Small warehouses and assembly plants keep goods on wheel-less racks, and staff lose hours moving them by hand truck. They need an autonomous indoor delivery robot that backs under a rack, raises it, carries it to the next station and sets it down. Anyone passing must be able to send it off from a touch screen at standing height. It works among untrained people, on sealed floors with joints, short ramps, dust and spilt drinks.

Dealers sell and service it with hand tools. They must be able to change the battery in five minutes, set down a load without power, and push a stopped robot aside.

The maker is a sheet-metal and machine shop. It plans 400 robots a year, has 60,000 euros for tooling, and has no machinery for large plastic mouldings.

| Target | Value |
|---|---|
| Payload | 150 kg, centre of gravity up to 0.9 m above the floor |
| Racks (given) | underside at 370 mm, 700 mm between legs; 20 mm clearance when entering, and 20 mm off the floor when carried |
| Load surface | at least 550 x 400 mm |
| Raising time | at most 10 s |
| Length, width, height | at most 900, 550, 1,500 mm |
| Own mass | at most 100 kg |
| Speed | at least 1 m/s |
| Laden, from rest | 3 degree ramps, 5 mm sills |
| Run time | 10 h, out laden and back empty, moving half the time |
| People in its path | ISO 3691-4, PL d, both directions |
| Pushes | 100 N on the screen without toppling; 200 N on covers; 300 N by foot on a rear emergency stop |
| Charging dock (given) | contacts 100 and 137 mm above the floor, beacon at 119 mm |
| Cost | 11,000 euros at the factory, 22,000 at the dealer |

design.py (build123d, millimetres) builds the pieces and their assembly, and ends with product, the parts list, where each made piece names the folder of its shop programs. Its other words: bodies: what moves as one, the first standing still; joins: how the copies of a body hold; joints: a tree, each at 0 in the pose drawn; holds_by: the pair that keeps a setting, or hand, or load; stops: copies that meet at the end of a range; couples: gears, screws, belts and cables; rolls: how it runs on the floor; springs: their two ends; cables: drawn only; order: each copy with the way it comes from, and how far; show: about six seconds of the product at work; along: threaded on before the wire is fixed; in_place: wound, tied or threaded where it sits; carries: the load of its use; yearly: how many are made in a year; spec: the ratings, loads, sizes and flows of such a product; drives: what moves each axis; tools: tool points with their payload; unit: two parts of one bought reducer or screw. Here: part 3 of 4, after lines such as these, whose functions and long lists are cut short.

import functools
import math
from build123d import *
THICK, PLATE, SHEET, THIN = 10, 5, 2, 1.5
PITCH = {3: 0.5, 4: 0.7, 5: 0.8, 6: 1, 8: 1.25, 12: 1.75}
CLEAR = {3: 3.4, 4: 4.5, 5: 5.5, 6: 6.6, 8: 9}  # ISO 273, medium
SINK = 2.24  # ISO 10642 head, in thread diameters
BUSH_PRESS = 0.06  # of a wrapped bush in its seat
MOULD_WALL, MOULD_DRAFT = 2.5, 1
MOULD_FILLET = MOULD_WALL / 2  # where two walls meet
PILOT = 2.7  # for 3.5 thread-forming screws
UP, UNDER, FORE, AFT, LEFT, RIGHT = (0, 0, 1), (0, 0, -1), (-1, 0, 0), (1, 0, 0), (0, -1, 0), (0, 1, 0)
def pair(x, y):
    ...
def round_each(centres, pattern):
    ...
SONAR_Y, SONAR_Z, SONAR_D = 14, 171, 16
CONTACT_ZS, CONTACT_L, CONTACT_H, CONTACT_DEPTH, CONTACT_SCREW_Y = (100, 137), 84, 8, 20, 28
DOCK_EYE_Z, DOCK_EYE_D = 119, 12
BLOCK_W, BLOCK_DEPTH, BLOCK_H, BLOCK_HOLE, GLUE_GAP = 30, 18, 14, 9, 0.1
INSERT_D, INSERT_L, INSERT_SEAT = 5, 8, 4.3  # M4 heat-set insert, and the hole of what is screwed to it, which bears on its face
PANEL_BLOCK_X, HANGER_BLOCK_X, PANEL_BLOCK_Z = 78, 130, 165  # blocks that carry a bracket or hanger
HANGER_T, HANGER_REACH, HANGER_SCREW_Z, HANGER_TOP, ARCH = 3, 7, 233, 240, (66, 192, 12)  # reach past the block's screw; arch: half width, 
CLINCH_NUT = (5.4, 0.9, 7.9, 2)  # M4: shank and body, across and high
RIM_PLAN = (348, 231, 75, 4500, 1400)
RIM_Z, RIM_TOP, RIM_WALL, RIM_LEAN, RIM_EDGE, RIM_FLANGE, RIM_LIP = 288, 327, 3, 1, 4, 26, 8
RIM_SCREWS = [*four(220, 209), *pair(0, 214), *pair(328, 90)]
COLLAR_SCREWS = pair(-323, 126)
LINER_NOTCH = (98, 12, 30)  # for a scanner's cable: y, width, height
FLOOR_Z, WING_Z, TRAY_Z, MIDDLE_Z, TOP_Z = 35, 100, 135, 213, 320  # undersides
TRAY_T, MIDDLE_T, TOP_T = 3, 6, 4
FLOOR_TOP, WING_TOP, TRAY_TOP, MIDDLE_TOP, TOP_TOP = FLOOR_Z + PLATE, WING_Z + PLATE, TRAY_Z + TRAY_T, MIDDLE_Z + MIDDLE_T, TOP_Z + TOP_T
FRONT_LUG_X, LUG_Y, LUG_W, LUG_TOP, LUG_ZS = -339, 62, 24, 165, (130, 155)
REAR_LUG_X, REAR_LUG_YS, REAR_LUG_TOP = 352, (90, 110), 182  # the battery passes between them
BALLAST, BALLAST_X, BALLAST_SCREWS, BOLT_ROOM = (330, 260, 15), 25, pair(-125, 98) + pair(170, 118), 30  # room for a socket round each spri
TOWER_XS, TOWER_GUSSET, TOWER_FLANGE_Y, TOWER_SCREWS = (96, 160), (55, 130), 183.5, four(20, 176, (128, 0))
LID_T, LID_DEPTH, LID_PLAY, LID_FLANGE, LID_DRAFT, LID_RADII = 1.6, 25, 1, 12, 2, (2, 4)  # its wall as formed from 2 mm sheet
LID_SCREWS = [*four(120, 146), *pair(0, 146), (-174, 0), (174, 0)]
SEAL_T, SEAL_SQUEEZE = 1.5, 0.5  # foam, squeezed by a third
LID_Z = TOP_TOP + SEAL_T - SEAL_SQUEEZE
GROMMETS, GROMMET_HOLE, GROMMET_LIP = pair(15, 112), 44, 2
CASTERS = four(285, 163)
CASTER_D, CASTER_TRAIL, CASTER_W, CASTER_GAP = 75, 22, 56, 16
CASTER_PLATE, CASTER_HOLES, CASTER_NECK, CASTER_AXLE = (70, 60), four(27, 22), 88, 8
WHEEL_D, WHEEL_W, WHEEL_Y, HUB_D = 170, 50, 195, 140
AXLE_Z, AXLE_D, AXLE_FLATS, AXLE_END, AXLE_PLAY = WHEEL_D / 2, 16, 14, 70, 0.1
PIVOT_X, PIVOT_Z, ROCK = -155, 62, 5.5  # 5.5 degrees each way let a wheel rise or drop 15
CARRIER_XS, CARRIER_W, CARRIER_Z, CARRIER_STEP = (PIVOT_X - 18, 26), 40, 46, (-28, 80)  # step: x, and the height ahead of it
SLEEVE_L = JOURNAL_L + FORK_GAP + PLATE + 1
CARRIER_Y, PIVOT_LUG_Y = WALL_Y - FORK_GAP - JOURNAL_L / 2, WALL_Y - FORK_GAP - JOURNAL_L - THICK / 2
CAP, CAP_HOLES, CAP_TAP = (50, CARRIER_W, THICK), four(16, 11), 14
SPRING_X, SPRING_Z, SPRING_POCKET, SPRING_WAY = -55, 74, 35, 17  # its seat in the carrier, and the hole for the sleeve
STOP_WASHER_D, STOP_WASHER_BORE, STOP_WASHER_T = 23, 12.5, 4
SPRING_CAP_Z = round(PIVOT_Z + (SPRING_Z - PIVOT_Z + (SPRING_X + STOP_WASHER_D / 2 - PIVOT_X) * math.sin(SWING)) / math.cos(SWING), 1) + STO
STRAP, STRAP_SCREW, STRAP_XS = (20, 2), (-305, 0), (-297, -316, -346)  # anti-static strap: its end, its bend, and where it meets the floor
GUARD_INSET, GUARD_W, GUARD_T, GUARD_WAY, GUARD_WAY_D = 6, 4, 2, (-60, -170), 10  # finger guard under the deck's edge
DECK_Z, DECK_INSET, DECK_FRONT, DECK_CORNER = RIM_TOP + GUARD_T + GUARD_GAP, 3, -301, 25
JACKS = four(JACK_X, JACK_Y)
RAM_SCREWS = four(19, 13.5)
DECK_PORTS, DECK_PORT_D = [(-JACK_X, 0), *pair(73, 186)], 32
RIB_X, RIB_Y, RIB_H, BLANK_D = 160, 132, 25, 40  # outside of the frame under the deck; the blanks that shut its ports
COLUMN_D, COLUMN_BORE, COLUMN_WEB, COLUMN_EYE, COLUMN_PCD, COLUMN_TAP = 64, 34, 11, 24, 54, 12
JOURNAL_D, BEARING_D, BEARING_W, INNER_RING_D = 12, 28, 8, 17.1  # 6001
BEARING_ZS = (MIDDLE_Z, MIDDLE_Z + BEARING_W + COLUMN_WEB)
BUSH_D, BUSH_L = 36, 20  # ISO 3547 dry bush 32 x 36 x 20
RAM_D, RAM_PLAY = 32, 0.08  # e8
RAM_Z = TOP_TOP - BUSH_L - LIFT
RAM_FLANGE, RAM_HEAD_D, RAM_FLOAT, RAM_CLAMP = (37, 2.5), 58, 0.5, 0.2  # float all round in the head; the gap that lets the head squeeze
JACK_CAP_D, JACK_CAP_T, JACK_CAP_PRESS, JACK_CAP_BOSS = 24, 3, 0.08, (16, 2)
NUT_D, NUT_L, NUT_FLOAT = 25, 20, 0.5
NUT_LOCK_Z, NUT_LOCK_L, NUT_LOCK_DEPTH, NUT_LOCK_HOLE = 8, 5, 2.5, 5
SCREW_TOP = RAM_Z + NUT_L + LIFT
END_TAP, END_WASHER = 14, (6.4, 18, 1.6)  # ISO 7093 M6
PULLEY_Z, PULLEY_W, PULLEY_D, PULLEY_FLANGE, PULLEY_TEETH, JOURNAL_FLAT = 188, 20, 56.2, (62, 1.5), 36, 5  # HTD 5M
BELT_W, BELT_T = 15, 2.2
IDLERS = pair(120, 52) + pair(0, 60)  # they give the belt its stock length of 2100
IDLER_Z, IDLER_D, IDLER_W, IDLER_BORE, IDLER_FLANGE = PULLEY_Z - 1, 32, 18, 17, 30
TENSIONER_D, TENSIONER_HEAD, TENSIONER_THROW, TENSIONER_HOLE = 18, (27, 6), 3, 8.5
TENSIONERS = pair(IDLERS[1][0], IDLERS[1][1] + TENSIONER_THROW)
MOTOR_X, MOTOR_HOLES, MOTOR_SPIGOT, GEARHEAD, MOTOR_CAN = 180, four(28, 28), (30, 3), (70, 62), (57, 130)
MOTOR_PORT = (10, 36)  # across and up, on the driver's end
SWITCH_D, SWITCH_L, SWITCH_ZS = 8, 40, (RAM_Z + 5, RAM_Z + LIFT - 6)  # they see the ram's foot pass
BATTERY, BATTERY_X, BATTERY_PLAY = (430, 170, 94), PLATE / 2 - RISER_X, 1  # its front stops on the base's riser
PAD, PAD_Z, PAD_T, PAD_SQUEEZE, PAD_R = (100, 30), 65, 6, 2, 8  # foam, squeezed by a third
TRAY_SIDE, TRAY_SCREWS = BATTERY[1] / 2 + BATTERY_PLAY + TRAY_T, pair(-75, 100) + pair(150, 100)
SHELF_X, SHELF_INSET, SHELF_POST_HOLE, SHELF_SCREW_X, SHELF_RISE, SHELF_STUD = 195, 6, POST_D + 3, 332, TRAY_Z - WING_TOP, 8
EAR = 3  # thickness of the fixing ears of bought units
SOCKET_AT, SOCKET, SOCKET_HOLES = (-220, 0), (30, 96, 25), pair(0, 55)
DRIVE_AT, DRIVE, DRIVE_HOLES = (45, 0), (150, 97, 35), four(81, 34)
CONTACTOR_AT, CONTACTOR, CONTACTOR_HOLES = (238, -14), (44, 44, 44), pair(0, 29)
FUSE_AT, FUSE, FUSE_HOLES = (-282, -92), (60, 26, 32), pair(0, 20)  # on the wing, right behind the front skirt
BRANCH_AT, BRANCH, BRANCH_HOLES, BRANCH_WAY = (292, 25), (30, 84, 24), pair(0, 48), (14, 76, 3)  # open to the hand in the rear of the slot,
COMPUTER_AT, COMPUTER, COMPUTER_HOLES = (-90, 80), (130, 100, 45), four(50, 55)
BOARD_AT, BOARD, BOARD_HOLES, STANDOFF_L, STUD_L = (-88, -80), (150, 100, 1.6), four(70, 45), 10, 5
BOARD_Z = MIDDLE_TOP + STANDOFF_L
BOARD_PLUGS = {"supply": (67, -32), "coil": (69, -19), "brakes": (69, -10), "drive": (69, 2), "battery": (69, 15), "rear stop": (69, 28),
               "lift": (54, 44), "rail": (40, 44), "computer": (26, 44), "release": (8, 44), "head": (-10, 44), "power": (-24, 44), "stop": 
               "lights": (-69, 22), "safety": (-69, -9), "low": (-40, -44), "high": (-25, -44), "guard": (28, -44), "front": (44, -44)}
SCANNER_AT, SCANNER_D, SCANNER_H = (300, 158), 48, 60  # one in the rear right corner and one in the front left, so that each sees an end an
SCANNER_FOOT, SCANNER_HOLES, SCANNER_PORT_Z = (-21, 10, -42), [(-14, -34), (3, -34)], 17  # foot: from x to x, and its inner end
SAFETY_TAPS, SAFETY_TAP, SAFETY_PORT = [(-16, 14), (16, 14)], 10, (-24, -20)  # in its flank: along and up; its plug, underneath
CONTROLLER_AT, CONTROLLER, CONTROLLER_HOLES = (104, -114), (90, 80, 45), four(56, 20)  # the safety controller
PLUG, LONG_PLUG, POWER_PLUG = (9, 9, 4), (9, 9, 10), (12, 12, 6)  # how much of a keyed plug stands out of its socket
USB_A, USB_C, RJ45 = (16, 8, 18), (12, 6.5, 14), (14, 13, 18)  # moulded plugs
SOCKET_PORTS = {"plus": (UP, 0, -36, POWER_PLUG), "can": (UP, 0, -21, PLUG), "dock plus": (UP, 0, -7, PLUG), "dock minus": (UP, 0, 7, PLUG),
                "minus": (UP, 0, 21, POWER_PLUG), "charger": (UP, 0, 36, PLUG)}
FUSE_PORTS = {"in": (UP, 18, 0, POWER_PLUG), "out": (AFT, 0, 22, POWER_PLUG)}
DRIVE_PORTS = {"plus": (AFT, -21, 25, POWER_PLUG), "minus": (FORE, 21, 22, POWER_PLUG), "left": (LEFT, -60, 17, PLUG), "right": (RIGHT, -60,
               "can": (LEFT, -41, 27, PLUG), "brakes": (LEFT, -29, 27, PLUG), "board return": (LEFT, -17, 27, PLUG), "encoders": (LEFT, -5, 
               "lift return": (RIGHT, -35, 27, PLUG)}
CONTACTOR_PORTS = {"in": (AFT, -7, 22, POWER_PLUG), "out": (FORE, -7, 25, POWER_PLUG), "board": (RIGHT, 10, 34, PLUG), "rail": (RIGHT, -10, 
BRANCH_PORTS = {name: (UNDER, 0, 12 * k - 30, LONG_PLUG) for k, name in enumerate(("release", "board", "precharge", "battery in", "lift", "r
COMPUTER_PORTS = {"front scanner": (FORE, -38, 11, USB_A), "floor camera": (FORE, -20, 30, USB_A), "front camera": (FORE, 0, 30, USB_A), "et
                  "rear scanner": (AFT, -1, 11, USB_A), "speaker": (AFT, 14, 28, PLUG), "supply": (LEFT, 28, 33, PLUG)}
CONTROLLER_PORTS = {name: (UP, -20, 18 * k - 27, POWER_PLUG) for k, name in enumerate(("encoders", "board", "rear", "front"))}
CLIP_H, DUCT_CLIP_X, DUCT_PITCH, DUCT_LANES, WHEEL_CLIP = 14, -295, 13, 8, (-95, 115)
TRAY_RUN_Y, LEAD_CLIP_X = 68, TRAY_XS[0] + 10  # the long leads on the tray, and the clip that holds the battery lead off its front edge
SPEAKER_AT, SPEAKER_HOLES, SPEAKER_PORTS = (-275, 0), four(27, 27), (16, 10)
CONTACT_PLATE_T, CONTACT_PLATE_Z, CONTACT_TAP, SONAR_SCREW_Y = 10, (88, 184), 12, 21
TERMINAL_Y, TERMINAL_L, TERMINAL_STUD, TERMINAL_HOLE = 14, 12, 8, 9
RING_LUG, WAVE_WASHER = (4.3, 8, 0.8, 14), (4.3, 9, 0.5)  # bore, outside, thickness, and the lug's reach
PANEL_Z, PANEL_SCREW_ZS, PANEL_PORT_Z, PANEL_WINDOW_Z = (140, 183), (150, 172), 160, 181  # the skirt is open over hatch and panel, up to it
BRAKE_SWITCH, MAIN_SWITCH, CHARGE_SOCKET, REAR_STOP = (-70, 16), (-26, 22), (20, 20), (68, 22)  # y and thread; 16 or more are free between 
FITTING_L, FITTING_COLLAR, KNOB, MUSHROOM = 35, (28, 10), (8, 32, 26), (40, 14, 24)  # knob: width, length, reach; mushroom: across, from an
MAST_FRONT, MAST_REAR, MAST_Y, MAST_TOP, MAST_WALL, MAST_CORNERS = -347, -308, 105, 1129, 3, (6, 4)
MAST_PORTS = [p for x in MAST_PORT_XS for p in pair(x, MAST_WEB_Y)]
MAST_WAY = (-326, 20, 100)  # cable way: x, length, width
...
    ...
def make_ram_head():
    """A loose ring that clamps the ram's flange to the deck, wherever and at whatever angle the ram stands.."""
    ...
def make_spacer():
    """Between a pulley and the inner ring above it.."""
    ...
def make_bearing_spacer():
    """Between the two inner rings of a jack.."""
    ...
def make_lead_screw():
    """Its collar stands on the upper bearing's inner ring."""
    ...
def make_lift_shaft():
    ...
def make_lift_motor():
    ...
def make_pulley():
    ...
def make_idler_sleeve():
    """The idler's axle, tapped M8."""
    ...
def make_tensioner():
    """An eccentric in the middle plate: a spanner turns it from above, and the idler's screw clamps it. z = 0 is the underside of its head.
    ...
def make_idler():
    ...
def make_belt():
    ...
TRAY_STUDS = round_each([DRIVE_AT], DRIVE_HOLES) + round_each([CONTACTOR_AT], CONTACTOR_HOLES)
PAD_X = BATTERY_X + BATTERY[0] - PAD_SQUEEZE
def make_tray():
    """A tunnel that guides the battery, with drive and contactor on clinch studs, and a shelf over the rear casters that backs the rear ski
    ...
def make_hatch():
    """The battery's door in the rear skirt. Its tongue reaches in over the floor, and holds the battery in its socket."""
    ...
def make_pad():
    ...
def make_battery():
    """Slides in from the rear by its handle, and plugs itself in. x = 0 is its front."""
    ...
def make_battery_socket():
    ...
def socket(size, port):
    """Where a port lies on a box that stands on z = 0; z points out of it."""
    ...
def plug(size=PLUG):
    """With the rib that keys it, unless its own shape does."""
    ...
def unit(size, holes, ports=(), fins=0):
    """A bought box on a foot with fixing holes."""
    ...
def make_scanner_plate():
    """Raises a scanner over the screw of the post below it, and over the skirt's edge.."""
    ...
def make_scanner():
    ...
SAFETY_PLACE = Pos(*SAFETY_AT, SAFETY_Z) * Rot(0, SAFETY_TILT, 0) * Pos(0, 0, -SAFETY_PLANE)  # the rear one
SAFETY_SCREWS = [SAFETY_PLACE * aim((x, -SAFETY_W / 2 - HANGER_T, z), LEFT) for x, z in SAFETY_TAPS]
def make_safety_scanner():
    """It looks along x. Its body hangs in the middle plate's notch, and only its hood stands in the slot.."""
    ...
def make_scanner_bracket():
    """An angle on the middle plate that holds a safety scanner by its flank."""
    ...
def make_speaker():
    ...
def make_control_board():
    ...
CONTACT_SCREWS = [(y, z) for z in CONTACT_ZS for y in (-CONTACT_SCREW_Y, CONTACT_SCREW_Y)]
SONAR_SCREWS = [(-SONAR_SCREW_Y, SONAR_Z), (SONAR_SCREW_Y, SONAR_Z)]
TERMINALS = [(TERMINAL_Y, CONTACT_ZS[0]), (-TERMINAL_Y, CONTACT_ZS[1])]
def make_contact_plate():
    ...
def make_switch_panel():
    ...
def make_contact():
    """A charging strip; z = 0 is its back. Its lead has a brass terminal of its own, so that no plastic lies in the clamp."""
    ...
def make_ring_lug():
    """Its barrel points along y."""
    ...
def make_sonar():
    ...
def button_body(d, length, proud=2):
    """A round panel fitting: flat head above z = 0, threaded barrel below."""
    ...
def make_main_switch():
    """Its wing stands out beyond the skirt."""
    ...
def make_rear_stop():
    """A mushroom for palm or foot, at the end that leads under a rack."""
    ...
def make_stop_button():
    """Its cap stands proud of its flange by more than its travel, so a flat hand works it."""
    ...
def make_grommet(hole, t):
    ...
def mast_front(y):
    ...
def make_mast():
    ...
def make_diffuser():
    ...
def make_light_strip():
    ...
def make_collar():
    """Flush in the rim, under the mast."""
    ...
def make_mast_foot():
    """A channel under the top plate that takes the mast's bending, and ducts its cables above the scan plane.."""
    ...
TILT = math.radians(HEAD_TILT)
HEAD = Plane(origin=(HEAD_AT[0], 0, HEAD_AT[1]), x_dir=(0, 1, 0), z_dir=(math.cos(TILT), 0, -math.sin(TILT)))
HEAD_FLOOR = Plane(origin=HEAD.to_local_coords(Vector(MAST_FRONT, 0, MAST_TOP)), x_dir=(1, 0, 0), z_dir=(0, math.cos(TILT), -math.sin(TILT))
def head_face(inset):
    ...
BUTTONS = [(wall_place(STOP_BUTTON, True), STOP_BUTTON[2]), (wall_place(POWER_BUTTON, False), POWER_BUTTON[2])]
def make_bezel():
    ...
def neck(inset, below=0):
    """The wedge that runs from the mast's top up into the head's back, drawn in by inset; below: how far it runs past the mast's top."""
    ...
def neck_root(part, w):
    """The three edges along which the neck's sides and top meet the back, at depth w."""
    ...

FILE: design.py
def make_head_back():
    """The back and the neck. The slot that the neck leaves in front of the mast airs the head."""
    with BuildPart() as lip:
        with BuildSketch(Plane.XY.offset(SEAT_W)):
            add(head_face(MOULD_WALL + 0.3))
            add([head_face(2 * MOULD_WALL + 0.3), span(-FAR, FAR, HEAD_R / 2 - HEAD_H / 2, FAR), span(-MAST_Y - MOULD_WALL, MAST_Y + MOULD_WALL, -FAR, FAR)], mode=Mode.SUBTRACT)
        extrude(amount=BACK_WELL)
    with BuildPart() as bosses:
        with Locations(*NECK_BOSSES):
            add(turned([(0, BACK_W), (BOSS_D / 2 - 0.3, BACK_W), (BOSS_D / 2 + 0.2, BACK_W + 40), (0, BACK_W + 40)]))
        add(neck(MOULD_WALL / 2), mode=Mode.INTERSECT)
        extrude(Pos(0, 0, SEAT_W) * circles((BOSS_D - 0.6, NECK_BOSSES)), BACK_WELL)
    with BuildPart() as pilots:
        with Locations(*NECK_BOSSES):
            add(turned([(0, BACK_W), (PILOT / 2 + 0.05, BACK_W), (PILOT / 2 - 0.35, BACK_W + 40), (0, BACK_W + 40)]))
        add(neck(MOULD_WALL), mode=Mode.INTERSECT)
        extrude(Pos(0, 0, SEAT_W) * circles((PILOT + 0.1, NECK_BOSSES)), BACK_WELL)
    with BuildPart() as back:
        extrude(Pos(0, 0, BACK_W) * head_face(MOULD_WALL + 0.3), MOULD_WALL)
        add(neck(0))
        add(neck(MOULD_WALL, 10), mode=Mode.SUBTRACT)
        split(bisect_by=HEAD_FLOOR)
        fillet(neck_root(back.part, HEAD_DEPTH), MOULD_FILLET)
        fillet(neck_root(back.part, BACK_W), MOULD_FILLET + MOULD_WALL)
        add([bosses.part, lip.part])
        add(pilots.part, mode=Mode.SUBTRACT)
        with Locations(*BACK_SCREWS):
            add(turned([(0, SEAT_W), (5.6, SEAT_W), (5.8, BACK_W), (0, BACK_W)]))
            add(turned([(0, 0), (1.95, 0), (1.95, HEAD_DEPTH - BACK_WELL), (3.6, HEAD_DEPTH - BACK_WELL), (3.8, HEAD_DEPTH), (0, HEAD_DEPTH)]), mode=Mode.SUBTRACT)
        split(bisect_by=HEAD_FLOOR)
    return back.part


def make_head_bracket():
    """A web behind the screen, on two gussets whose feet are screwed to the mast's top. In the robot's axes."""
    t, y, (low, shoulder, top), (x0, x1, toe) = BRACKET_T, BRACKET_Y, BRACKET_VS, BRACKET_FOOT
    web, leg, ankle, flat = BRACKET_W + t / 2, SEAT_W + t + 1, MAST_TOP + 2 * t + 1, y - 1.5 * t
    front, upper = (HEAD.from_local_coords((0, v, leg)) for v in (low, shoulder))
    with BuildPart() as bracket:
        extrude(HEAD.location * (Plane.XZ.offset(-low) * bent([(-y, leg), (-y, web), (y, web), (y, leg)], t)), shoulder - low, dir=HEAD.y_dir)
        extrude(HEAD.offset(BRACKET_W) * span(1 - flat, flat - 1, shoulder, top), t)
        for k in (-1, 1):
            with BuildSketch(Plane.XZ.offset(-k * y)):
                Polygon((front.X, front.Z), (x0, ankle), (x1, ankle), (x1, upper.Z - (x1 - upper.X) * math.tan(TILT)), (upper.X, upper.Z), align=None)
                add(circles((NECK_WAY_D, [(LIGHT_X, NECK_Z)])), mode=Mode.SUBTRACT)
            extrude(amount=t / 2, both=True)
            extrude(Plane.YZ.offset(x0) * bent([(k * y, ankle), (k * y, MAST_TOP + t / 2), (k * toe, MAST_TOP + t / 2)], t), x1 - x0, dir=AFT)
        extrude(Pos(0, 0, MAST_TOP) * circles((CLEAR[6], MAST_PORTS)), t, mode=Mode.SUBTRACT)
        with BuildSketch(HEAD.offset(BRACKET_W)):
            add(circles((4, NECK_BOSSES + TOP_SCREWS), (3, DISPLAY_HOLES)))
            for v, wide, high in BRACKET_WINDOWS:
                with Locations((0, v)):
                    RectangleRounded(wide, high, 8)
        extrude(amount=t, mode=Mode.SUBTRACT)
    return bracket.part


def make_screen():
    with BuildPart() as screen:
        extrude(head_face(GLASS_BORDER + 0.3), GLASS_T)
        with BuildSketch(Plane.XY.offset(GLASS_T)):
            RectangleRounded(*LCD[:2], 6)
        extrude(amount=LCD[2])
    return screen.part


def make_display_computer():
    with BuildPart() as board:
        with BuildSketch():
            Rectangle(*DISPLAY_BOARD[:2])
            add(circles((3.2, DISPLAY_HOLES)), mode=Mode.SUBTRACT)
        extrude(amount=-DISPLAY_BOARD[2])
        extrude(span(-20, 20, -10, 30), -10)  # heat sink
        extrude(span(-32, 32, -DISPLAY_BOARD[1] / 2, -26), -14)  # sockets
    return board.part


# ---------------------------------------------------------------- camera pod, in the robot's axes
def pod_plane(k):
    """The pod's front (1) or underside (2): origin in the middle of that face, x across, z outward."""
    a, b = (Vector(x, 0, z) for x, z in POD_SIDE[k:k + 2])
    way = (b - a).normalized()
    return Plane(origin=(a + b) / 2, x_dir=(0, 1, 0), z_dir=(way.Z, 0, -way.X))


CAMERA_X = mast_front(POD_SCREW_Y - 4) - POD_STANDOFF  # the bracket's back
POD_SCREWS = [(y, POD_Z) for y in (-POD_SCREW_Y, POD_SCREW_Y)]


def camera_plane(k):
    """The face of the bracket that camera k lies on: 1 looks ahead, 2 down."""
    face, up = pod_plane(k), 1 if k == 1 else -1
    along = face.y_dir * math.copysign(1, face.y_dir.Z * up)
    bend = Vector(CAMERA_X - THIN / 2, 0, POD_Z + up * CAMERA_BRACKET[1])
    return Plane(origin=bend + along * CAMERA_AT + face.z_dir * (THIN / 2), x_dir=(0, 1, 0), z_dir=face.z_dir), bend, bend + along * CAMERA_BRACKET[1 + k]


def window_plane(k):
    """The floor of a window's recess. The lower window lies on its camera's axis."""
    face, eye = pod_plane(k), camera_plane(k)[0].origin
    centre = face.origin if k == 1 else eye - face.z_dir * (eye - face.origin).dot(face.z_dir)
    return Plane(origin=centre - face.z_dir * WINDOW_T, x_dir=(0, 1, 0), z_dir=face.z_dir)


def eye_plane(k):
    """The floor of a window's recess, with its origin on the camera's axis."""
    eye, face = camera_plane(k)[0].origin, window_plane(k)
    return face.shift_origin(eye - face.z_dir * (eye - face.origin).dot(face.z_dir))


def pod_body(inset):
    (x0, z0), (x1, z1), (x2, z2), (x3, z3) = POD_SIDE
    side = [(x0 + 12, z0 + 12 * (z1 - z0) / (x1 - x0)), (x1, z1), (x2, z2), (x3 + 12, z3 + 12 * (z2 - z3) / (x2 - x3))]
    taper = (POD_ROOT - POD_NOSE) / (x0 - x2)
    plan = [(x0 + 30, POD_ROOT + 30 * taper), (x2 - 10, POD_NOSE - 10 * taper)]
    with BuildPart() as body:
        with BuildSketch(Plane.XZ):
            Polygon(*beside(side, inset), align=None)
        extrude(amount=FAR, both=True)
        with BuildSketch():
            edge = beside(plan, inset)
            Polygon(*edge, *[(x, -y) for x, y in reversed(edge)], align=None)
        extrude(amount=2 * MAST_TOP, mode=Mode.INTERSECT)
        fillet([e for e in body.edges() if e.center().X < x0], POD_R - inset)
    return body.part


def behind_mast_front():
    with BuildPart() as room:
        with Locations((MAST_FRONT + RIM_PLAN[4], 0, POD_Z)):
            Cylinder(RIM_PLAN[4], FAR)
    return room.part


def pod_bosses():
    with BuildPart() as bosses:
        with Locations(*[aim((CAMERA_X - THIN, y, z), (-1, 0, 0)) for y, z in POD_SCREWS]):
            add(turned([(0, 0), (6, 0), (6.5, 30), (0, 30)]))
        add(pod_body(POD_WALL / 2), mode=Mode.INTERSECT)
    return bosses.part


def make_pod():
    with BuildPart() as pod:
        add(pod_body(0))
        add(pod_body(POD_WALL), mode=Mode.SUBTRACT)
        add(behind_mast_front(), mode=Mode.SUBTRACT)
        add(pod_bosses())
        front, under = window_plane(1), window_plane(2)
        front_run, under_run = (WINDOW_T * math.tan(math.acos(-face.z_dir.X)) for face in (front, under))  # of a recess's wall along the mould's pull
        with BuildSketch(front):
            RectangleRounded(POD_WINDOW[0] + 2 * WINDOW_PLAY, POD_WINDOW[1] + 2 * (WINDOW_PLAY + front_run), POD_WINDOW[2])
        extrude(amount=8, dir=FORE, mode=Mode.SUBTRACT)
        with BuildSketch(eye_plane(1)):
            RectangleRounded(*POD_EYE)
        extrude(amount=2 * POD_WALL, dir=AFT, mode=Mode.SUBTRACT)
        # Underneath, the opening and the recess's lower wall stand square to the face, so that they leave no feather edge.
        with BuildSketch(under, mode=Mode.PRIVATE) as recess, Locations((0, math.copysign(under_run / 2, under.y_dir.Z))):
            RectangleRounded(POD_UNDER_WINDOW[0] + 2 * WINDOW_PLAY, POD_UNDER_WINDOW[1] + 2 * WINDOW_PLAY + under_run, POD_UNDER_WINDOW[2])
        for way in (FORE, under.z_dir):
            extrude(recess.sketch, 8, dir=way, mode=Mode.SUBTRACT)
        with BuildSketch(eye_plane(2)):
            RectangleRounded(*POD_EYE)
        extrude(amount=-POD_WALL, mode=Mode.SUBTRACT)
        with Locations(*[aim((CAMERA_X - THIN, y, z), (-1, 0, 0)) for y, z in POD_SCREWS]):  # screws hidden by the window
            add(turned([(0, 0), (CLEAR[4] / 2, 0), (CLEAR[4] / 2, POD_SCREW_SEAT), (4, POD_SCREW_SEAT), (4.4, 30), (0, 30)]), mode=Mode.SUBTRACT)
    return pod.part


def window(size):
    with BuildPart() as pane:
        with BuildSketch():
            RectangleRounded(*size)
        extrude(amount=WINDOW_T)
    return pane.part


def make_front_window():
    return window(POD_WINDOW)


def make_under_window():
    return window(POD_UNDER_WINDOW)


CAMERA_HOLES = [(-CAMERA_SCREW_Y, 0), (CAMERA_SCREW_Y, 0)]


def make_camera_bracket():
    (upper, top_bend, top), (lower, low_bend, low) = camera_plane(1), camera_plane(2)
    with BuildPart() as bracket:
        extrude(Plane.XZ * bent([(p.X, p.Z) for p in (top, top_bend, low_bend, low)], THIN), CAMERA_BRACKET[0] / 2, both=True)
        extrude(Plane.YZ.offset(CAMERA_X) * circles((CLEAR[4], POD_SCREWS)), -THIN, mode=Mode.SUBTRACT)
        for face in (upper, lower):
            with BuildSketch(face):
                add(circles((CLEAR[3], CAMERA_HOLES)))
                RectangleRounded(*CAMERA_SLOT, 2)
            extrude(amount=-THIN, mode=Mode.SUBTRACT)
    return bracket.part


def make_camera():
    with BuildPart() as camera:
        with BuildSketch():
            RectangleRounded(*CAMERA[:2], 4)
        extrude(amount=CAMERA[2])
        extrude(circles((3, CAMERA_HOLES)), 6, mode=Mode.SUBTRACT)
        extrude(Pos(0, 0, CAMERA[2]) * circles((8, [(-20, 0), (0, 0), (20, 0)])), -0.5, mode=Mode.SUBTRACT)
        add(DOWN * plug(USB_C))
    return camera.part


# ---------------------------------------------------------------- standard parts
# Machine screws without a lock nut are set with medium-strength thread locker.
SCREWS = {
    "Caster screw": "ISO4762 M6x20", "Pivot screw": "ISO4762 M12x65", "Cap screw": "ISO4762 M6x20", "Lower post screw": "ISO7380 M8x20", "Strap screw": "ISO7380 M4x6",
    "Tray screw": "ISO4762 M5x8", "Shelf screw": "ISO7380 M5x8", "Hatch screw": "ISO7380 M5x8", "Tower screw": "ISO4762 M6x12", "Socket screw": "ISO4762 M4x8", "Terminal screw": "ISO7380 M4x6",
    "Speaker screw": "ISO4762 M4x8", "Contact screw": "ISO4762 M4x20", "Sonar screw": "ISO4762 M3x16", "Contact plate screw": "ISO7380 M5x16", "Panel screw": "ISO7380 M5x8",
    "Column foot screw": "ISO7380 M4x16", "Column head screw": "ISO10642 M4x12", "End screw": "ISO7380 M6x12", "Motor screw": "ISO7380 M5x16", "Idler screw": "ISO4762 M8x25",
    "Sheet screw": "ISO7380 M4x8", "Bay screw": "ISO4762 M4x10", "Board screw": "ISO7380 M3x6", "Post screw": "ISO7380 M6x16", "Rim screw": "ISO7380 M4x8", "Lid screw": "ISO7380 M4x6",
    "Foot screw": "ISO7380 M6x20", "Mast screw": "ISO4762 M6x25", "Deck screw": "ISO10642 M5x10", "Skirt screw": "ISO7380 M4x8", "Panel block screw": "ISO7380 M4x10",
    "Camera screw": "ISO7380 M3x6", "Pod screw": "ISO4762 M4x10", "Head screw": "ISO7380 M6x16", "Scanner screw": "ISO4762 M4x16", "Fuse screw": "ISO4762 M4x8",
    "Shell screw": "TAPPING 3.5x9.5", "Neck screw": "TAPPING 3.5x13", "Crown screw": "TAPPING 3.5x16", "Scanner bracket screw": "ISO7380 M5x12", "Ballast screw": "ISO10642 M5x20",
}
HEADS = {"ISO4762": {3: (5.5, 3, 2.5), 4: (7, 4, 3), 5: (8.5, 5, 4), 6: (10, 6, 5), 8: (13, 8, 6), 12: (18, 12, 10)},  # diameter, height, key
         "ISO7380": {3: (5.7, 1.65, 2), 4: (7.6, 2.2, 2.5), 5: (9.5, 2.75, 3), 6: (10.5, 3.3, 4), 8: (14, 4.4, 5)},
         "ISO10642": {4: (SINK * 4, 0, 2.5), 5: (SINK * 5, 0, 3)}, "TAPPING": {3.5: (6.6, 2.9, 2)}}
LOCK_NUTS = {4: (7, 3.2, 5), 6: (10, 5.2, 7), 8: (13, 6.8, 9.2)}  # ISO 10511: across flats, hexagon, height
SPRING_BOLT = (8, 100, 13, 5.3)  # ISO 4017: thread, length, across flats, head
CLINCH_STUD_L = 12


@functools.cache
def make_screw(name):
    standard, size = SCREWS[name].split()
    m, length = (float(v) for v in size.lstrip("M").split("x"))
    d, high, key = HEADS[standard][m]
    r, tip = m / 2, (1.4, 2.8) if standard == "TAPPING" else (0.1 * m, 0.1 * m)
    head = {"ISO4762": [(r, 0), (d / 2, 0), (d / 2, 0.9 * high), (0.45 * d, high)], "ISO10642": [(r, r - d / 2), (d / 2, 0)]}.get(
        standard, [(r, 0), (d / 2, 0), (d / 2, 0.15 * high), (0.45 * d, 0.4 * high), (0.35 * d, 0.78 * high), (0.25 * d, high)])
    with BuildPart() as screw:
        add(turned([(0, -length), (r - tip[0], -length), (r, tip[1] - length), *head, (0, high)]))
        with BuildSketch(Plane.XY.offset(high)):
            RegularPolygon(key / 2, 6, major_radius=False)
        extrude(amount=-0.5 * m, mode=Mode.SUBTRACT)
    return screw.part


def make_set_screw(m, length):
    with BuildPart() as screw:
        add(turned([(0, -length), (0.38 * m, -length), (m / 2, 0.12 * m - length), (m / 2, 0), (0, 0)]))
        with BuildSketch():
            RegularPolygon(m / 4, 6, major_radius=False)
        extrude(amount=-0.4 * m, mode=Mode.SUBTRACT)
    return screw.part


def make_nut(bore, across, high):
    with BuildPart() as nut:
        with BuildSketch():
            RegularPolygon(across / 2, 6, major_radius=False)
            Circle(bore / 2, mode=Mode.SUBTRACT)
        extrude(amount=high)
    return nut.part


def make_lock_nut(m):
    across, high, total = LOCK_NUTS[m]
    with BuildPart() as nut:
        add(make_nut(m, across, high))
        add(turned([(m / 2, high), (0.47 * across, high), (0.4 * across, total), (m / 2, total)]))
    return nut.part

def make_clip():
    """A cable tie on a self-adhesive stand-off; the cable runs along its x."""
    base, bore = 12, 7.2
    with BuildPart() as clip:
        Box(base, base, 2, align=BOTTOM)
        Box(4, 4, CLIP_H - bore / 2 - 0.5, align=BOTTOM)
        with BuildSketch(Plane.YZ), Locations((0, CLIP_H)):
            Circle(bore / 2 + 1.2)
            Circle(bore / 2, mode=Mode.SUBTRACT)
        extrude(amount=2, both=True)
    return clip.part


def make_standoff(m, across, length, stud):
    with BuildPart() as standoff:
        add(make_nut(m, across, length))
        add(turned([(0, -stud), (m / 2, -stud), (m / 2, length - 7), (0, length - 7)]))
    return standoff.part


def make_bolt(m, length, across, high):
    with BuildPart() as bolt:
        with BuildSketch():
            RegularPolygon(across / 2, 6, major_radius=False)
        extrude(amount=high)
        add(turned([(0, -length), (0.4 * m, -length), (m / 2, 0.1 * m - length), (m / 2, 0), (0, 0)]))
    return bolt.part


def make_clinch_nut():
    shank, deep, body, high = CLINCH_NUT
    return turned([(2, -deep), (shank / 2, -deep), (shank / 2, 0), (body / 2, 0), (body / 2, high), (2, high)])


def rod(d, length):
    return turned([(0, -length), (d / 2, -length), (d / 2, 0), (0, 0)])


def on(points, z, turn=Location()):
    return [Pos(x, y, z) * turn for x, y in points]


def screws(name, places):
    return [place * make_screw(name) for place in places]


def copies(piece, places):
    return [place * piece for place in places]


def facing(x, points, way):
    return [aim((x, y, z), (way, 0, 0)) for y, z in points]


HALF_TURN = Rot(0, 0, 180)
SIDES = [HALF_TURN, Location()]  # left, right
WHEELS = [side * Plane(origin=(0, WHEEL_Y, AXLE_Z), x_dir=(-1, 0, 0), z_dir=(0, 1, 0)).location for side in SIDES]
CARRIERS = pair(0, CARRIER_Y)
CAP_Z = AXLE_Z + AXLE_FLATS / 2
PULLEYS = [*JACKS, (MOTOR_X, 0)]
CONTACT_X, PANEL_X = FRONT_LUG_X - CONTACT_PLATE_T, REAR_LUG_X + SHEET
PANEL_PROUD, DOCK_EYE_L = 13, 36
SCANNER_Z = MIDDLE_TOP + MIDDLE_T
SWITCH_FACE = JACKS[0][0] + COLUMN_BORE / 2
DISPLAY_W = BRACKET_W - STANDOFF_L
LIGHTS = [Pos(LIGHT_X, 0, RIM_TOP) * side * Pos(0, MAST_Y - LIGHT_DEPTH, 0) for side in SIDES]
ANTENNA_AT = (125, 0)
WHEEL_CLIPS = [Plane(origin=(WHEEL_CLIP[0], k * TRAY_SIDE, WHEEL_CLIP[1]), x_dir=UP, z_dir=(0, k, 0)).location for k in (-1, 1)]
LANES = [(k - (DUCT_LANES - 1) / 2) * DUCT_PITCH for k in range(DUCT_LANES)]
DUCT_CLIPS = on([(DUCT_CLIP_X, y) for y in LANES], TOP_Z - TOP_T, DOWN)
LEAD_CLIP = Pos(LEAD_CLIP_X, -TRAY_RUN_Y, TRAY_TOP)
TERMINAL_ENDS = [Plane.YZ.offset(CONTACT_X + TERMINAL_L).location * Pos(*p) for p in TERMINALS]

if __name__ == "__main__":
    head = HEAD.location
    bearings = [place for z in BEARING_ZS for place in on(JACKS, z)]
    switches = [(JACKS[0][1], z) for z in SWITCH_ZS]
    bushes = [aim((PIVOT_X, y + k * CARRIER_W / 2, PIVOT_Z), (0, k, 0)) for _, y in CARRIERS for k in (-1, 1)]
    lock_screws = [aim((x + k * (NUT_D / 2 + NUT_FLOAT - NUT_LOCK_DEPTH + NUT_LOCK_L), y, RAM_Z + NUT_LOCK_Z), (k, 0, 0)) for x, y in JACKS for k in (-1, 1)]
    assembly = Compound(children=[
        make_base_plate(),  # Base plate-1
        Pos(0, 0, FLOOR_Z) * DOWN * make_ballast_plate(),  # Ballast plate-1
        *screws("Ballast screw", on(BALLAST_SCREWS, FLOOR_Z - BALLAST[2], DOWN)),  # Ballast screw
        *copies(make_lower_post(), on(CASTERS, WING_TOP)),  # Lower post
        *copies(make_pivot_lug(), on(pair(PIVOT_X, PIVOT_LUG_Y), PIVOT_Z, Rot(90, 0, 0))),  # Pivot lug
        Pos(0, 0, MIDDLE_Z) * make_middle_plate(),  # Middle plate-1
        *screws("Tower screw", on(TOWER_SCREWS, MIDDLE_TOP)),  # Tower screw
        *copies(make_upper_post(), on(UPPER_POSTS, MIDDLE_TOP)),  # Upper post
        *copies(make_lock_nut(8), on(INNER_POSTS, MIDDLE_Z, DOWN)),  # Post nut
        *screws("Lower post screw", on(SCANNER_POSTS, MIDDLE_TOP)),  # Lower post screw
        Pos(0, 0, TOP_Z) * make_top_plate(),  # Top plate-1
        *screws("Post screw", on(UPPER_POSTS, TOP_TOP)),  # Post screw
        *copies(make_caster_plate(), on(CASTERS, 0)),  # Caster plate
        *copies(make_caster_fork(), on(CASTERS, 0)),  # Caster fork
        *copies(make_caster_wheel(), on(CASTERS, CASTER_D / 2, Pos(-CASTER_TRAIL, 0, 0) * Rot(90, 0, 0))),  # Caster wheel
        *screws("Caster screw", on(round_each(CASTERS, CASTER_HOLES), WING_TOP)),  # Caster screw
        *copies(make_lock_nut(6), on(round_each(CASTERS, CASTER_HOLES), WING_Z - PLATE, DOWN)),  # Caster nut
        *copies(make_stop_washer(), on(SPRINGS, FLOOR_TOP) + on(SPRINGS, SPRING_CAP_Z - STOP_WASHER_T)),  # Stop washer
        *copies(make_carrier(), on(CARRIERS, CARRIER_Z)),  # Wheel carrier
        *copies(make_pivot_bush(), bushes),  # Pivot bush
        *copies(make_pivot_sleeve(), [aim((PIVOT_X, k * (PIVOT_LUG_Y + THICK / 2), PIVOT_Z), (0, k, 0)) for k in (-1, 1)]),  # Pivot sleeve
        *screws("Pivot screw", [aim((PIVOT_X, k * (PIVOT_LUG_Y + THICK / 2 + SLEEVE_L), PIVOT_Z), (0, k, 0)) for k in (-1, 1)]),  # Pivot screw
        *copies(make_caster_arm(), [Pos(*at, WING_Z + PLATE / 2) * turn for at, turn in zip(REAR_CASTERS, (DOWN, Location()))]),  # Caster arm
        *copies(make_suspension_spring(), on(SPRINGS, SPRING_Z)),  # Suspension spring
        *copies(make_spring_sleeve(), on(SPRINGS, FLOOR_TOP)),  # Spring sleeve
        *copies(make_spring_cap(), on(SPRINGS, SPRING_CAP_Z)),  # Spring cap
        *copies(make_bolt(*SPRING_BOLT), on(SPRINGS, FLOOR_Z, DOWN)),  # Spring bolt
        make_strap(),  # Anti-static strap-1
        *screws("Strap screw", on([STRAP_SCREW], WING_Z - STRAP[1], DOWN)),  # Strap screw
        *copies(make_motor_stator(), WHEELS),  # Hub motor stator
        *copies(make_motor_rotor(), WHEELS),  # Hub motor rotor
        *copies(make_tyre(), WHEELS),  # Tyre
        *copies(make_axle_cap(), on(CARRIERS, CAP_Z)),  # Axle cap
        *screws("Cap screw", on(round_each(CARRIERS, CAP_HOLES), CAP_Z + CAP[2])),  # Cap screw
        Plane.YZ.offset(PAD_X).location * Pos(0, PAD_Z) * make_pad(),  # Battery pad-1
        make_hatch(),  # Battery hatch-1
        *screws("Hatch screw", facing(PANEL_X, HATCH_SCREWS, 1)),  # Hatch screw
        Pos(BATTERY_X, 0, 0) * make_battery(),  # Battery-1
        Pos(*SOCKET_AT, WING_TOP) * make_battery_socket(),  # Battery socket-1
        *screws("Socket screw", on(SOCKET_SCREWS, WING_TOP + EAR)),  # Socket screw
        make_tray(),  # Battery tray-1
        *screws("Tray screw", on(TRAY_SCREWS, FLOOR_TOP + TRAY_T)),  # Tray screw
        *copies(make_standoff(5, 8, SHELF_RISE, SHELF_STUD), on(SHELF_SCREWS, WING_TOP)),  # Shelf standoff
        *screws("Shelf screw", on(SHELF_SCREWS, TRAY_TOP)),  # Shelf screw
        Pos(*DRIVE_AT, TRAY_TOP) * unit(DRIVE, DRIVE_HOLES, DRIVE_PORTS.values()),  # Servo drive-1
        Pos(*CONTACTOR_AT, TRAY_TOP) * unit(CONTACTOR, CONTACTOR_HOLES, CONTACTOR_PORTS.values()),  # Contactor-1
        Pos(*FUSE_AT, WING_TOP) * unit(FUSE, FUSE_HOLES, FUSE_PORTS.values()),  # Main fuse-1
        *screws("Fuse screw", on(FUSE_SCREWS, WING_TOP + EAR)),  # Fuse screw
        Pos(*BRANCH_AT, MIDDLE_TOP) * unit(BRANCH, BRANCH_HOLES, BRANCH_PORTS.values()),  # Branch fuses-1
        *copies(turned([(0, 0), (2, 0), (2, CLINCH_STUD_L - 0.5), (1.55, CLINCH_STUD_L), (0, CLINCH_STUD_L)]), on(TRAY_STUDS, TRAY_Z)),  # Tray stud
        *copies(make_lock_nut(4), on(TRAY_STUDS, TRAY_TOP + EAR)),  # Unit nut
        *copies(make_clip(), WHEEL_CLIPS + DUCT_CLIPS + [LEAD_CLIP]),  # Cable clip
        Pos(*SPEAKER_AT, WING_TOP) * make_speaker(),  # Speaker-1
        *screws("Speaker screw", on(SPEAKER_SCREWS, WING_TOP + EAR)),  # Speaker screw
        Plane.YZ.offset(CONTACT_X) * make_contact_plate(),  # Contact plate-1
        *copies(make_contact(), [Plane.YZ.offset(CONTACT_X).location * Pos(0, z) * turn for z, turn in zip(CONTACT_ZS, (Location(), HALF_TURN))]),  # Charging contact
        *copies(make_standoff(4, 7, TERMINAL_L, TERMINAL_STUD), facing(CONTACT_X, TERMINALS, 1)),  # Terminal
        *copies(make_ring_lug(), TERMINAL_ENDS),  # Ring lug
        *copies(ring(*WAVE_WASHER), [place * Pos(0, 0, RING_LUG[2]) for place in TERMINAL_ENDS]),  # Terminal washer
        *screws("Terminal screw", [place * Pos(0, 0, RING_LUG[2] + WAVE_WASHER[2]) for place in TERMINAL_ENDS]),  # Terminal screw
        *screws("Contact screw", facing(FRONT_LUG_X, CONTACT_SCREWS, 1)),  # Contact screw
        Plane.YZ.offset(CONTACT_X).location * Pos(0, SONAR_Z) * make_sonar(),  # Sonar-1
        *screws("Sonar screw", facing(FRONT_LUG_X, SONAR_SCREWS, 1)),  # Sonar screw
        aim((CONTACT_X - CONTACT_DEPTH, 0, DOCK_EYE_Z), (-1, 0, 0)) * rod(DOCK_EYE_D, DOCK_EYE_L),  # Dock receiver-1
        aim((FRONT_LUG_X, 0, DOCK_EYE_Z), (1, 0, 0)) * make_nut(DOCK_EYE_D, 15, 3),  # Dock receiver nut-1
        *screws("Contact plate screw", facing(CONTACT_X, LUG_HOLES, -1)),  # Contact plate screw
        Plane.YZ.offset(REAR_LUG_X) * make_switch_panel(),  # Switch panel-1
        aim((PANEL_X, MAIN_SWITCH[0], PANEL_PORT_Z), (1, 0, 0)) * make_main_switch(),  # Main switch-1
        aim((REAR_LUG_X, MAIN_SWITCH[0], PANEL_PORT_Z), (-1, 0, 0)) * make_nut(MAIN_SWITCH[1], 26, 4),  # Main switch nut-1
        aim((PANEL_X, CHARGE_SOCKET[0], PANEL_PORT_Z), (1, 0, 0)) * button_body(CHARGE_SOCKET[1], FITTING_L, PANEL_PROUD),  # Charge socket-1
        aim((REAR_LUG_X, CHARGE_SOCKET[0], PANEL_PORT_Z), (-1, 0, 0)) * make_nut(CHARGE_SOCKET[1], 24, 4),  # Charge socket nut-1
        aim((PANEL_X, BRAKE_SWITCH[0], PANEL_PORT_Z), (1, 0, 0)) * button_body(BRAKE_SWITCH[1], FITTING_L, PANEL_PROUD),  # Brake switch-1
        aim((REAR_LUG_X, BRAKE_SWITCH[0], PANEL_PORT_Z), (-1, 0, 0)) * make_nut(BRAKE_SWITCH[1], 19, 3),  # Brake switch nut-1
        aim((PANEL_X, REAR_STOP[0], PANEL_PORT_Z), (1, 0, 0)) * make_rear_stop(),  # Rear stop button-1
        aim((REAR_LUG_X, REAR_STOP[0], PANEL_PORT_Z), (-1, 0, 0)) * make_nut(REAR_STOP[1], 26, 4),  # Rear stop nut-1
        *screws("Panel screw", facing(PANEL_X, PANEL_SCREWS, 1)),  # Panel screw
        *copies(make_column(), on(JACKS, MIDDLE_TOP)),  # Jack column
        *screws("Column foot screw", on(COLUMN_SCREWS, MIDDLE_Z, DOWN)),  # Column foot screw
        *screws("Column head screw", on(COLUMN_SCREWS, TOP_TOP)),  # Column head screw
        *copies(ring(INNER_RING_D + 0.5, BEARING_D, BEARING_W), bearings),  # Outer ring
        *copies(ring(JOURNAL_D, INNER_RING_D, BEARING_W), bearings),  # Inner ring
        *copies(ring(RAM_D, BUSH_D + BUSH_PRESS, BUSH_L), on(JACKS, TOP_TOP - BUSH_L)),  # Ram bush
        *copies(make_lead_screw(), on(JACKS, 0)),  # Lead screw
        *copies(make_lead_nut(), on(JACKS, RAM_Z)),  # Lead nut
        *copies(make_ram(), on(JACKS, RAM_Z)),  # Ram
        *copies(make_ram_head(), on(JACKS, DECK_Z - RAM_CLAMP - PLATE)),  # Ram head
        *copies(make_set_screw(4, NUT_LOCK_L), lock_screws),  # Nut lock screw
        *copies(make_jack_cap(), on(JACKS, DECK_Z - JACK_CAP_T)),  # Jack cap
        *copies(make_grease_nipple(), on(JACKS, DECK_Z + JACK_CAP_BOSS[1])),  # Grease nipple
        *copies(make_bearing_spacer(), on(JACKS, BEARING_ZS[0] + BEARING_W)),  # Bearing spacer
        *copies(make_spacer(), on(PULLEYS, PULLEY_Z + PULLEY_W)),  # Pulley spacer
        *copies(make_pulley(), on(PULLEYS, PULLEY_Z)),  # Pulley
        *copies(ring(*END_WASHER), on(PULLEYS, PULLEY_Z, DOWN) + on(JACKS, SCREW_TOP)),  # End washer
        *screws("End screw", on(PULLEYS, PULLEY_Z - END_WASHER[2], DOWN) + on(JACKS, SCREW_TOP + END_WASHER[2])),  # End screw
        Pos(MOTOR_X, 0, MIDDLE_TOP) * make_lift_motor(),  # Lift motor-1
        Pos(MOTOR_X, 0, 0) * make_lift_shaft(),  # Lift motor shaft-1
        *screws("Motor screw", on(MOTOR_SCREWS, MIDDLE_Z, DOWN)),  # Motor screw
        *copies(make_idler_sleeve(), on(IDLERS, IDLER_Z)),  # Idler sleeve
        *copies(make_idler(), on(IDLERS, IDLER_Z)),  # Idler
        *copies(make_tensioner(), [Pos(*at, MIDDLE_TOP) * side for at, side in zip(TENSIONERS, SIDES)]),  # Tensioner
        *screws("Idler screw", on(IDLERS[:2], MIDDLE_TOP + TENSIONER_HEAD[1]) + on(IDLERS[2:], MIDDLE_TOP)),  # Idler screw
        Pos(0, 0, PULLEY_Z + (PULLEY_W - BELT_W) / 2) * make_belt(),  # Belt-1
        Pos(0, 0, DECK_Z) * make_deck(),  # Deck-1
        *screws("Deck screw", on(round_each(JACKS, RAM_SCREWS), DECK_Z + PLATE)),  # Deck screw
        *copies(make_long_rib(), on(pair(0, RIB_Y - PLATE / 2), DECK_Z - RIB_H)),  # Long rib
        *copies(make_cross_rib(), on([(k * (RIB_X - PLATE / 2), 0) for k in (-1, 1)], DECK_Z - RIB_H, Rot(0, 0, 90))),  # Cross rib
        *copies(make_port_blank(), on(DECK_PORTS, DECK_Z - SHEET)),  # Port blank
        *copies(rod(SWITCH_D, SWITCH_L), facing(SWITCH_FACE, switches, -1)),  # Lift switch
        *copies(make_nut(SWITCH_D, 13, 4), facing(JACKS[0][0] + COLUMN_D / 2, switches, 1)),  # Lift switch nut
        *copies(make_grommet(GROMMET_HOLE, MIDDLE_T), on(GROMMETS, MIDDLE_Z)),  # Grommet
        Pos(*GUARD_WAY, TOP_Z) * make_grommet(GUARD_WAY_D, TOP_T),  # Guard grommet-1
        Pos(0, 0, LID_Z) * make_bay_lid(),  # Bay lid-1
        Pos(0, 0, LID_Z - SEAL_T) * make_lid_seal(),  # Lid seal-1
        *screws("Lid screw", on(LID_SCREWS, LID_Z + LID_T)),  # Lid screw
        Pos(*COMPUTER_AT, MIDDLE_TOP) * unit(COMPUTER, COMPUTER_HOLES, COMPUTER_PORTS.values(), 9),  # Computer-1
        *copies(make_scanner_plate(), [side * Pos(*SCANNER_AT, MIDDLE_TOP) for side in SIDES]),  # Scanner plate
        *copies(make_scanner(), [side * Pos(*SCANNER_AT, SCANNER_Z) for side in SIDES]),  # Laser scanner
        *screws("Scanner screw", on(SCANNER_SCREWS, SCANNER_Z + EAR)),  # Scanner screw
        *copies(make_scanner_bracket(), SIDES),  # Scanner bracket
        *copies(make_safety_scanner(), [side * SAFETY_PLACE for side in SIDES]),  # Safety scanner
        *screws("Scanner bracket screw", [side * place for side in SIDES for place in SAFETY_SCREWS]),  # Scanner bracket screw
        Pos(*CONTROLLER_AT, MIDDLE_TOP) * unit(CONTROLLER, CONTROLLER_HOLES, CONTROLLER_PORTS.values()),  # Safety controller-1

        *screws("Bay screw", on(COMPUTER_SCREWS + BRANCH_SCREWS + CONTROLLER_SCREWS, MIDDLE_TOP + EAR) + on(SAFETY_FLANGE_SCREWS, MIDDLE_TOP + HANGER_T)),  # Bay screw
        *copies(make_standoff(3, 5.5, STANDOFF_L, STUD_L), on(BOARD_SCREWS, MIDDLE_TOP) + [head * p for p in on(DISPLAY_HOLES, BRACKET_W, DOWN)]),  # Board standoff
        Pos(*BOARD_AT, BOARD_Z) * make_control_board(),  # Control board-1
        Pos(*BOARD_AT, BOARD_Z + BOARD[2]) * extrude(span(-56, 56, -22, 22), 16),  # Reserve battery-1
        *screws("Board screw", on(BOARD_SCREWS, BOARD_Z + BOARD[2]) + [head * p for p in on(DISPLAY_HOLES, DISPLAY_W - DISPLAY_BOARD[2], DOWN)]),  # Board screw
        *copies(make_liner(), [Pos(0, 0, MIDDLE_TOP) * side for side in SIDES]),  # Slot liner
        *copies(make_skirt_bracket(), SIDES),  # Skirt bracket
        *screws("Sheet screw", on(LINER_SCREWS, MIDDLE_TOP + THIN)),  # Sheet screw
        *copies(make_skirt_hanger(), [Pos(x, 0, 0) * SIDES[y > 0] for x, y in BLOCK_SCREWS[:4]]),  # Skirt hanger
        *copies(make_clinch_nut(), [side * aim((x, LINER_Y, HANGER_SCREW_Z), LEFT) for side in SIDES for x in HANGER_XS]),  # Liner nut
        make_front_skirt(),  # Front skirt-1
        make_rear_skirt(),  # Rear skirt-1
        *copies(make_side_skirt(), SIDES),  # Side skirt
        *copies(make_skirt_block(), HUNG_BLOCKS + GUIDE_BLOCKS),  # Skirt block
        *copies(ring(4, INSERT_D, INSERT_L, -INSERT_L), [place * Pos(BLOCK_HOLE, 0, 0) * DOWN for place in HUNG_BLOCKS]),  # Insert
        *screws("Skirt screw", [side * aim((x, HANGER_Y + HANGER_T, HANGER_SCREW_Z), RIGHT) for side in SIDES for x in HANGER_XS]),  # Skirt screw
        *screws("Panel block screw", on(BLOCK_SCREWS, PANEL_BLOCK_Z - HANGER_T, DOWN)),  # Panel block screw
        make_rim(),  # Rim-1
        Pos(0, 0, TOP_TOP) * make_collar(),  # Mast collar-1
        *screws("Rim screw", on(RIM_SCREWS + COLLAR_SCREWS, RIM_TOP)),  # Rim screw
        Pos(0, 0, RIM_TOP) * make_finger_guard(),  # Finger guard-1
        make_mast_foot(),  # Mast foot-1
        *screws("Foot screw", on(FOOT_SCREWS, TOP_TOP)),  # Foot screw
        *copies(make_lock_nut(6), on(FOOT_SCREWS, TOP_Z - TOP_T, DOWN)),  # Foot nut
        Pos(0, 0, RIM_TOP) * make_mast(),  # Mast-1
        *screws("Mast screw", on(MAST_PORTS, TOP_Z - TOP_T, DOWN)),  # Mast screw
        *copies(make_light_strip(), [place * Pos(0, 0, 5) for place in LIGHTS]),  # Light strip
        *copies(make_diffuser(), LIGHTS),  # Diffuser
        *copies(make_grommet(POD_WAY_D, MAST_WALL), facing(MAST_FRONT, [(0, z) for z in POD_WAYS], 1)),  # Mast grommet
        *copies(make_standoff(4, 7, POD_STANDOFF, POD_STUD), facing(CAMERA_X + POD_STANDOFF, POD_SCREWS, -1)),  # Pod standoff
        make_camera_bracket(),  # Camera bracket-1
        *copies(make_camera(), [camera_plane(k)[0].location for k in (1, 2)]),  # Depth camera
        *screws("Camera screw", [camera_plane(k)[0].location * p for k in (1, 2) for p in on(CAMERA_HOLES, -THIN, DOWN)]),  # Camera screw
        make_pod(),  # Pod-1
        *screws("Pod screw", facing(CAMERA_X - THIN - POD_SCREW_SEAT, POD_SCREWS, -1)),  # Pod screw
        window_plane(1).location * make_front_window(),  # Front window-1
        window_plane(2).location * make_under_window(),  # Under window-1
        make_head_bracket(),  # Head bracket-1
        *screws("Head screw", on(MAST_PORTS, MAST_TOP + BRACKET_T)),  # Head screw
        *copies(make_grommet(NECK_WAY_D, BRACKET_T), [aim((LIGHT_X, k * (BRACKET_Y - BRACKET_T / 2), NECK_Z), (0, k, 0)) for k in (-1, 1)]),  # Neck grommet
        head * make_head_back(),  # Head back-1
        head * make_bezel(),  # Head bezel-1
        *screws("Neck screw", [head * p for p in on(NECK_BOSSES, BRACKET_W, DOWN)]),  # Neck screw
        *screws("Shell screw", [head * p for p in on(SIDE_SCREWS, HEAD_DEPTH - BACK_WELL)]),  # Shell screw
        *screws("Crown screw", [head * p for p in on(TOP_SCREWS, HEAD_DEPTH - BACK_WELL)]),  # Crown screw
        head * make_screen(),  # Touch screen-1
        head * Pos(0, 0, DISPLAY_W) * make_display_computer(),  # Display computer-1
        head * Pos(*ANTENNA_AT, BACK_W) * extrude(span(-10, 10, -30, 30), -1),  # Antenna-1
        head * BUTTONS[0][0] * make_stop_button(),  # Stop button-1
        head * BUTTONS[0][0] * Pos(0, 0, -MOULD_WALL) * DOWN * make_nut(STOP_BUTTON[2], 19, 3),  # Stop button nut-1
        head * BUTTONS[1][0] * button_body(POWER_BUTTON[2], BUTTON_L, 1.5),  # Power button-1
        head * BUTTONS[1][0] * Pos(0, 0, -MOULD_WALL) * DOWN * make_nut(POWER_BUTTON[2], 15, 3),  # Power button nut-1
    ])


# ---------------------------------------------------------------- the product
def made(name, material, finish, **more):
    return {name: {"folder": name.lower().replace(" ", "_"), "material": material, "finish": finish, **more}}


def bought(name, what, grams, finish, *threads, **more):
    return {name: {"bought": what, "grams": grams, "finish": finish, **({"threads": list(threads)} if threads else {}), **more}}


def thread(d, z0, z1, at=(0, 0), male=False, pitch=None):
    return {"male": male, "d": d, "pitch": pitch or PITCH[d], "from": [*at, z0], "to": [*at, z1]}


def names(piece, *numbers):
    """Copies of a piece: 1 to n, or those listed."""
    return [f"{piece}-{k}" for k in (range(1, numbers[0] + 1) if len(numbers) == 1 else numbers)]


def run_of(piece, first, last):
    return [f"{piece}-{k}" for k in range(first, last + 1)]


def put(what, way=None, travel=60):
    return {"put": [what] if isinstance(what, str) else what, **({"from": list(way), "travel": travel} if way else {})}


def group(name, *steps):
    return {"group": name, "steps": list(steps)}


def cable(d, colour, *corners, moving=None):
    """A cable along straight runs, with a bend of over three diameters at each corner. moving: a body, and how many of the first points ride on it."""
    points = [Vector(p) for p in corners]
    ways = [(b - a).normalized() for a, b in zip(points, points[1:])]
    through = [(points[0], ways[0])]
    for corner, a, b in zip(points[1:], ways, ways[1:]):
        reach = max(3.3 * d * math.tan(math.radians(a.get_angle(b)) / 2), d)
        through += [(corner - a * reach, a), (corner + b * reach, b)]
    through.append((points[-1], ways[-1]))
    body, count = moving or ("frame", 0)
    return {"d": d, "finish": colour + " rubber", "through": [[body if k < count else "frame", [round(v, 2) for v in p], [round(v, 3) for v in way]] for k, (p, way) in enumerate(through)]}


def to_board(plug, z, dx=0, dy=0):
    x, y = BOARD_AT[0] + BOARD_PLUGS[plug][0] + dx, BOARD_AT[1] + BOARD_PLUGS[plug][1] + dy
    return (x, y, z), (x, y, BOARD_Z + BOARD[2])


def lead(origin, size, port, run):
    """A cable's last two points: run away from a unit's plug, and the plug's back."""
    return [(Pos(*origin) * socket(size, port) * Pos(0, 0, port[3][2] + out)).position for out in (run, 0)]


def to_socket(port, z):
    _, end = lead((*SOCKET_AT, WING_TOP), SOCKET, SOCKET_PORTS[port], 0)
    return (end.X, end.Y, z), end


def to_fuse(port, run):
    return lead((*FUSE_AT, WING_TOP), FUSE, FUSE_PORTS[port], run)


def to_drive(port, run):
    return lead((*DRIVE_AT, TRAY_TOP), DRIVE, DRIVE_PORTS[port], run)


def to_contactor(port, run):
    return lead((*CONTACTOR_AT, TRAY_TOP), CONTACTOR, CONTACTOR_PORTS[port], run)


def to_branch(port, z):
    _, end = lead((*BRANCH_AT, MIDDLE_TOP), BRANCH, BRANCH_PORTS[port], 0)
    return (end.X, end.Y, z), end


def to_computer(port, run, drop=0):
    corner, end = lead((*COMPUTER_AT, MIDDLE_TOP), COMPUTER, COMPUTER_PORTS[port], run)
    return [*[corner + Vector(0, 0, drop)] * bool(drop), corner, end]


def to_controller(port):
    _, end = lead((*CONTROLLER_AT, MIDDLE_TOP), CONTROLLER, CONTROLLER_PORTS[port], 0)
    return (end.X, end.Y, SAFETY_LEAD_Z), end


def to_motor(run, dz, side=1):
    return [(MOTOR_END - out, side * MOTOR_PORT[0], MOTOR_PLUG_Z + dz) for out in (run, 0)]


def from_panel(fitting, dy=0, dz=0):
    return [(PANEL_X - FITTING_L - out, fitting[0] + dy, PANEL_PORT_Z + dz) for out in (0, 20)]


def from_scanner(side, x):
    """Along the end of the liner, and in through its notch to x."""
    z = SCANNER_Z + SCANNER_PORT_Z
    return [(side * a, side * b, z) for a, b in ((SCANNER_AT[0], SCANNER_AT[1] - SCANNER_D / 2 + 1 - PLUG[2]), (SCANNER_AT[0], LINER_NOTCH[0]), (x, LINER_NOTCH[0]))]


def from_safety_scanner(end):
    """Down from its plug; end 0 is the front."""
    return [(SIDES[end] * SAFETY_PLACE * Pos(*SAFETY_PORT, -POWER_PLUG[2] - out)).position for out in (0, 22)]


def from_terminal(k, rise):
    return [(TERMINAL_ENDS[k] * Pos(0, RING_LUG[3] + out, 2.5)).position for out in (0, rise)]


def from_camera(k, run):
    return [(camera_plane(k)[0].location * Pos(0, 0, -out)).position for out in (USB_C[2], run)]


def riser(side, dx, dy, z0, z1):
    x, y = GROMMETS[side]
    return (x + dx, y + dy, z0), (x + dx, y + dy, z1)


def down_mast(lane, top, x=MAST_WAY[0]):
    """Down the mast, and aft through a clip of the duct and over the liner; lanes are counted from the left."""
    return (x, LANES[lane], top), (x, LANES[lane], DUCT_Z), (10 - LINER_X, LANES[lane], DUCT_Z)


def under_lid(lane, z):
    return FOOT_X - 20, LANES[lane], z


def in_shell(*points):
    return [HEAD.from_local_coords(p) for p in points]


DUCT_Z, LOOM_V, LOOM_W = TOP_Z - TOP_T - CLIP_H, BRACKET_WINDOWS[0][0], DISPLAY_W - 7.5
WHEEL_LEAD_Y, WHEEL_LEAD_Z = TRAY_SIDE + CLIP_H, TRAY_TOP + DRIVE_PORTS["left"][2]
SAFETY_LEAD_Z, SAFETY_RUN_Z = 293, 147  # the safety controller's leads: under the lid, and along the tray
SOCKET_V, TRAY_RUN = -DISPLAY_BOARD[1] / 2, (TRAY_RUN_Y, TRAY_TOP + 4)  # where the long leads lie on the tray: y, z
OVER_EDGE = [(LEAD_CLIP_X + dx, -TRAY_RUN_Y, z) for dx, z in ((-28, TRAY_TOP + CLIP_H), (20, TRAY_TOP + CLIP_H), (70, TRAY_RUN[1]))]  # through the clip, and down to the tray
MOTOR_END, MOTOR_PLUG_Z = MOTOR_X - GEARHEAD[0] / 2 - MOTOR_CAN[1] - PLUG[2], MIDDLE_TOP + MOTOR_PORT[1]
AHEAD, FLOORWARD = camera_plane(1)[0], camera_plane(2)[0]
INTO_HEAD, OUT_OF_HEAD = tuple(HEAD.z_dir), tuple(-HEAD.z_dir)
STOP_WAY, POWER_WAY = (Plane(HEAD.location * place).z_dir for place, _ in BUTTONS)
HANDS = [("left", 1, -1), ("right", 2, 1)]  # name, number, side
CORNERS = ["front left", "front right", "rear left", "rear right"]
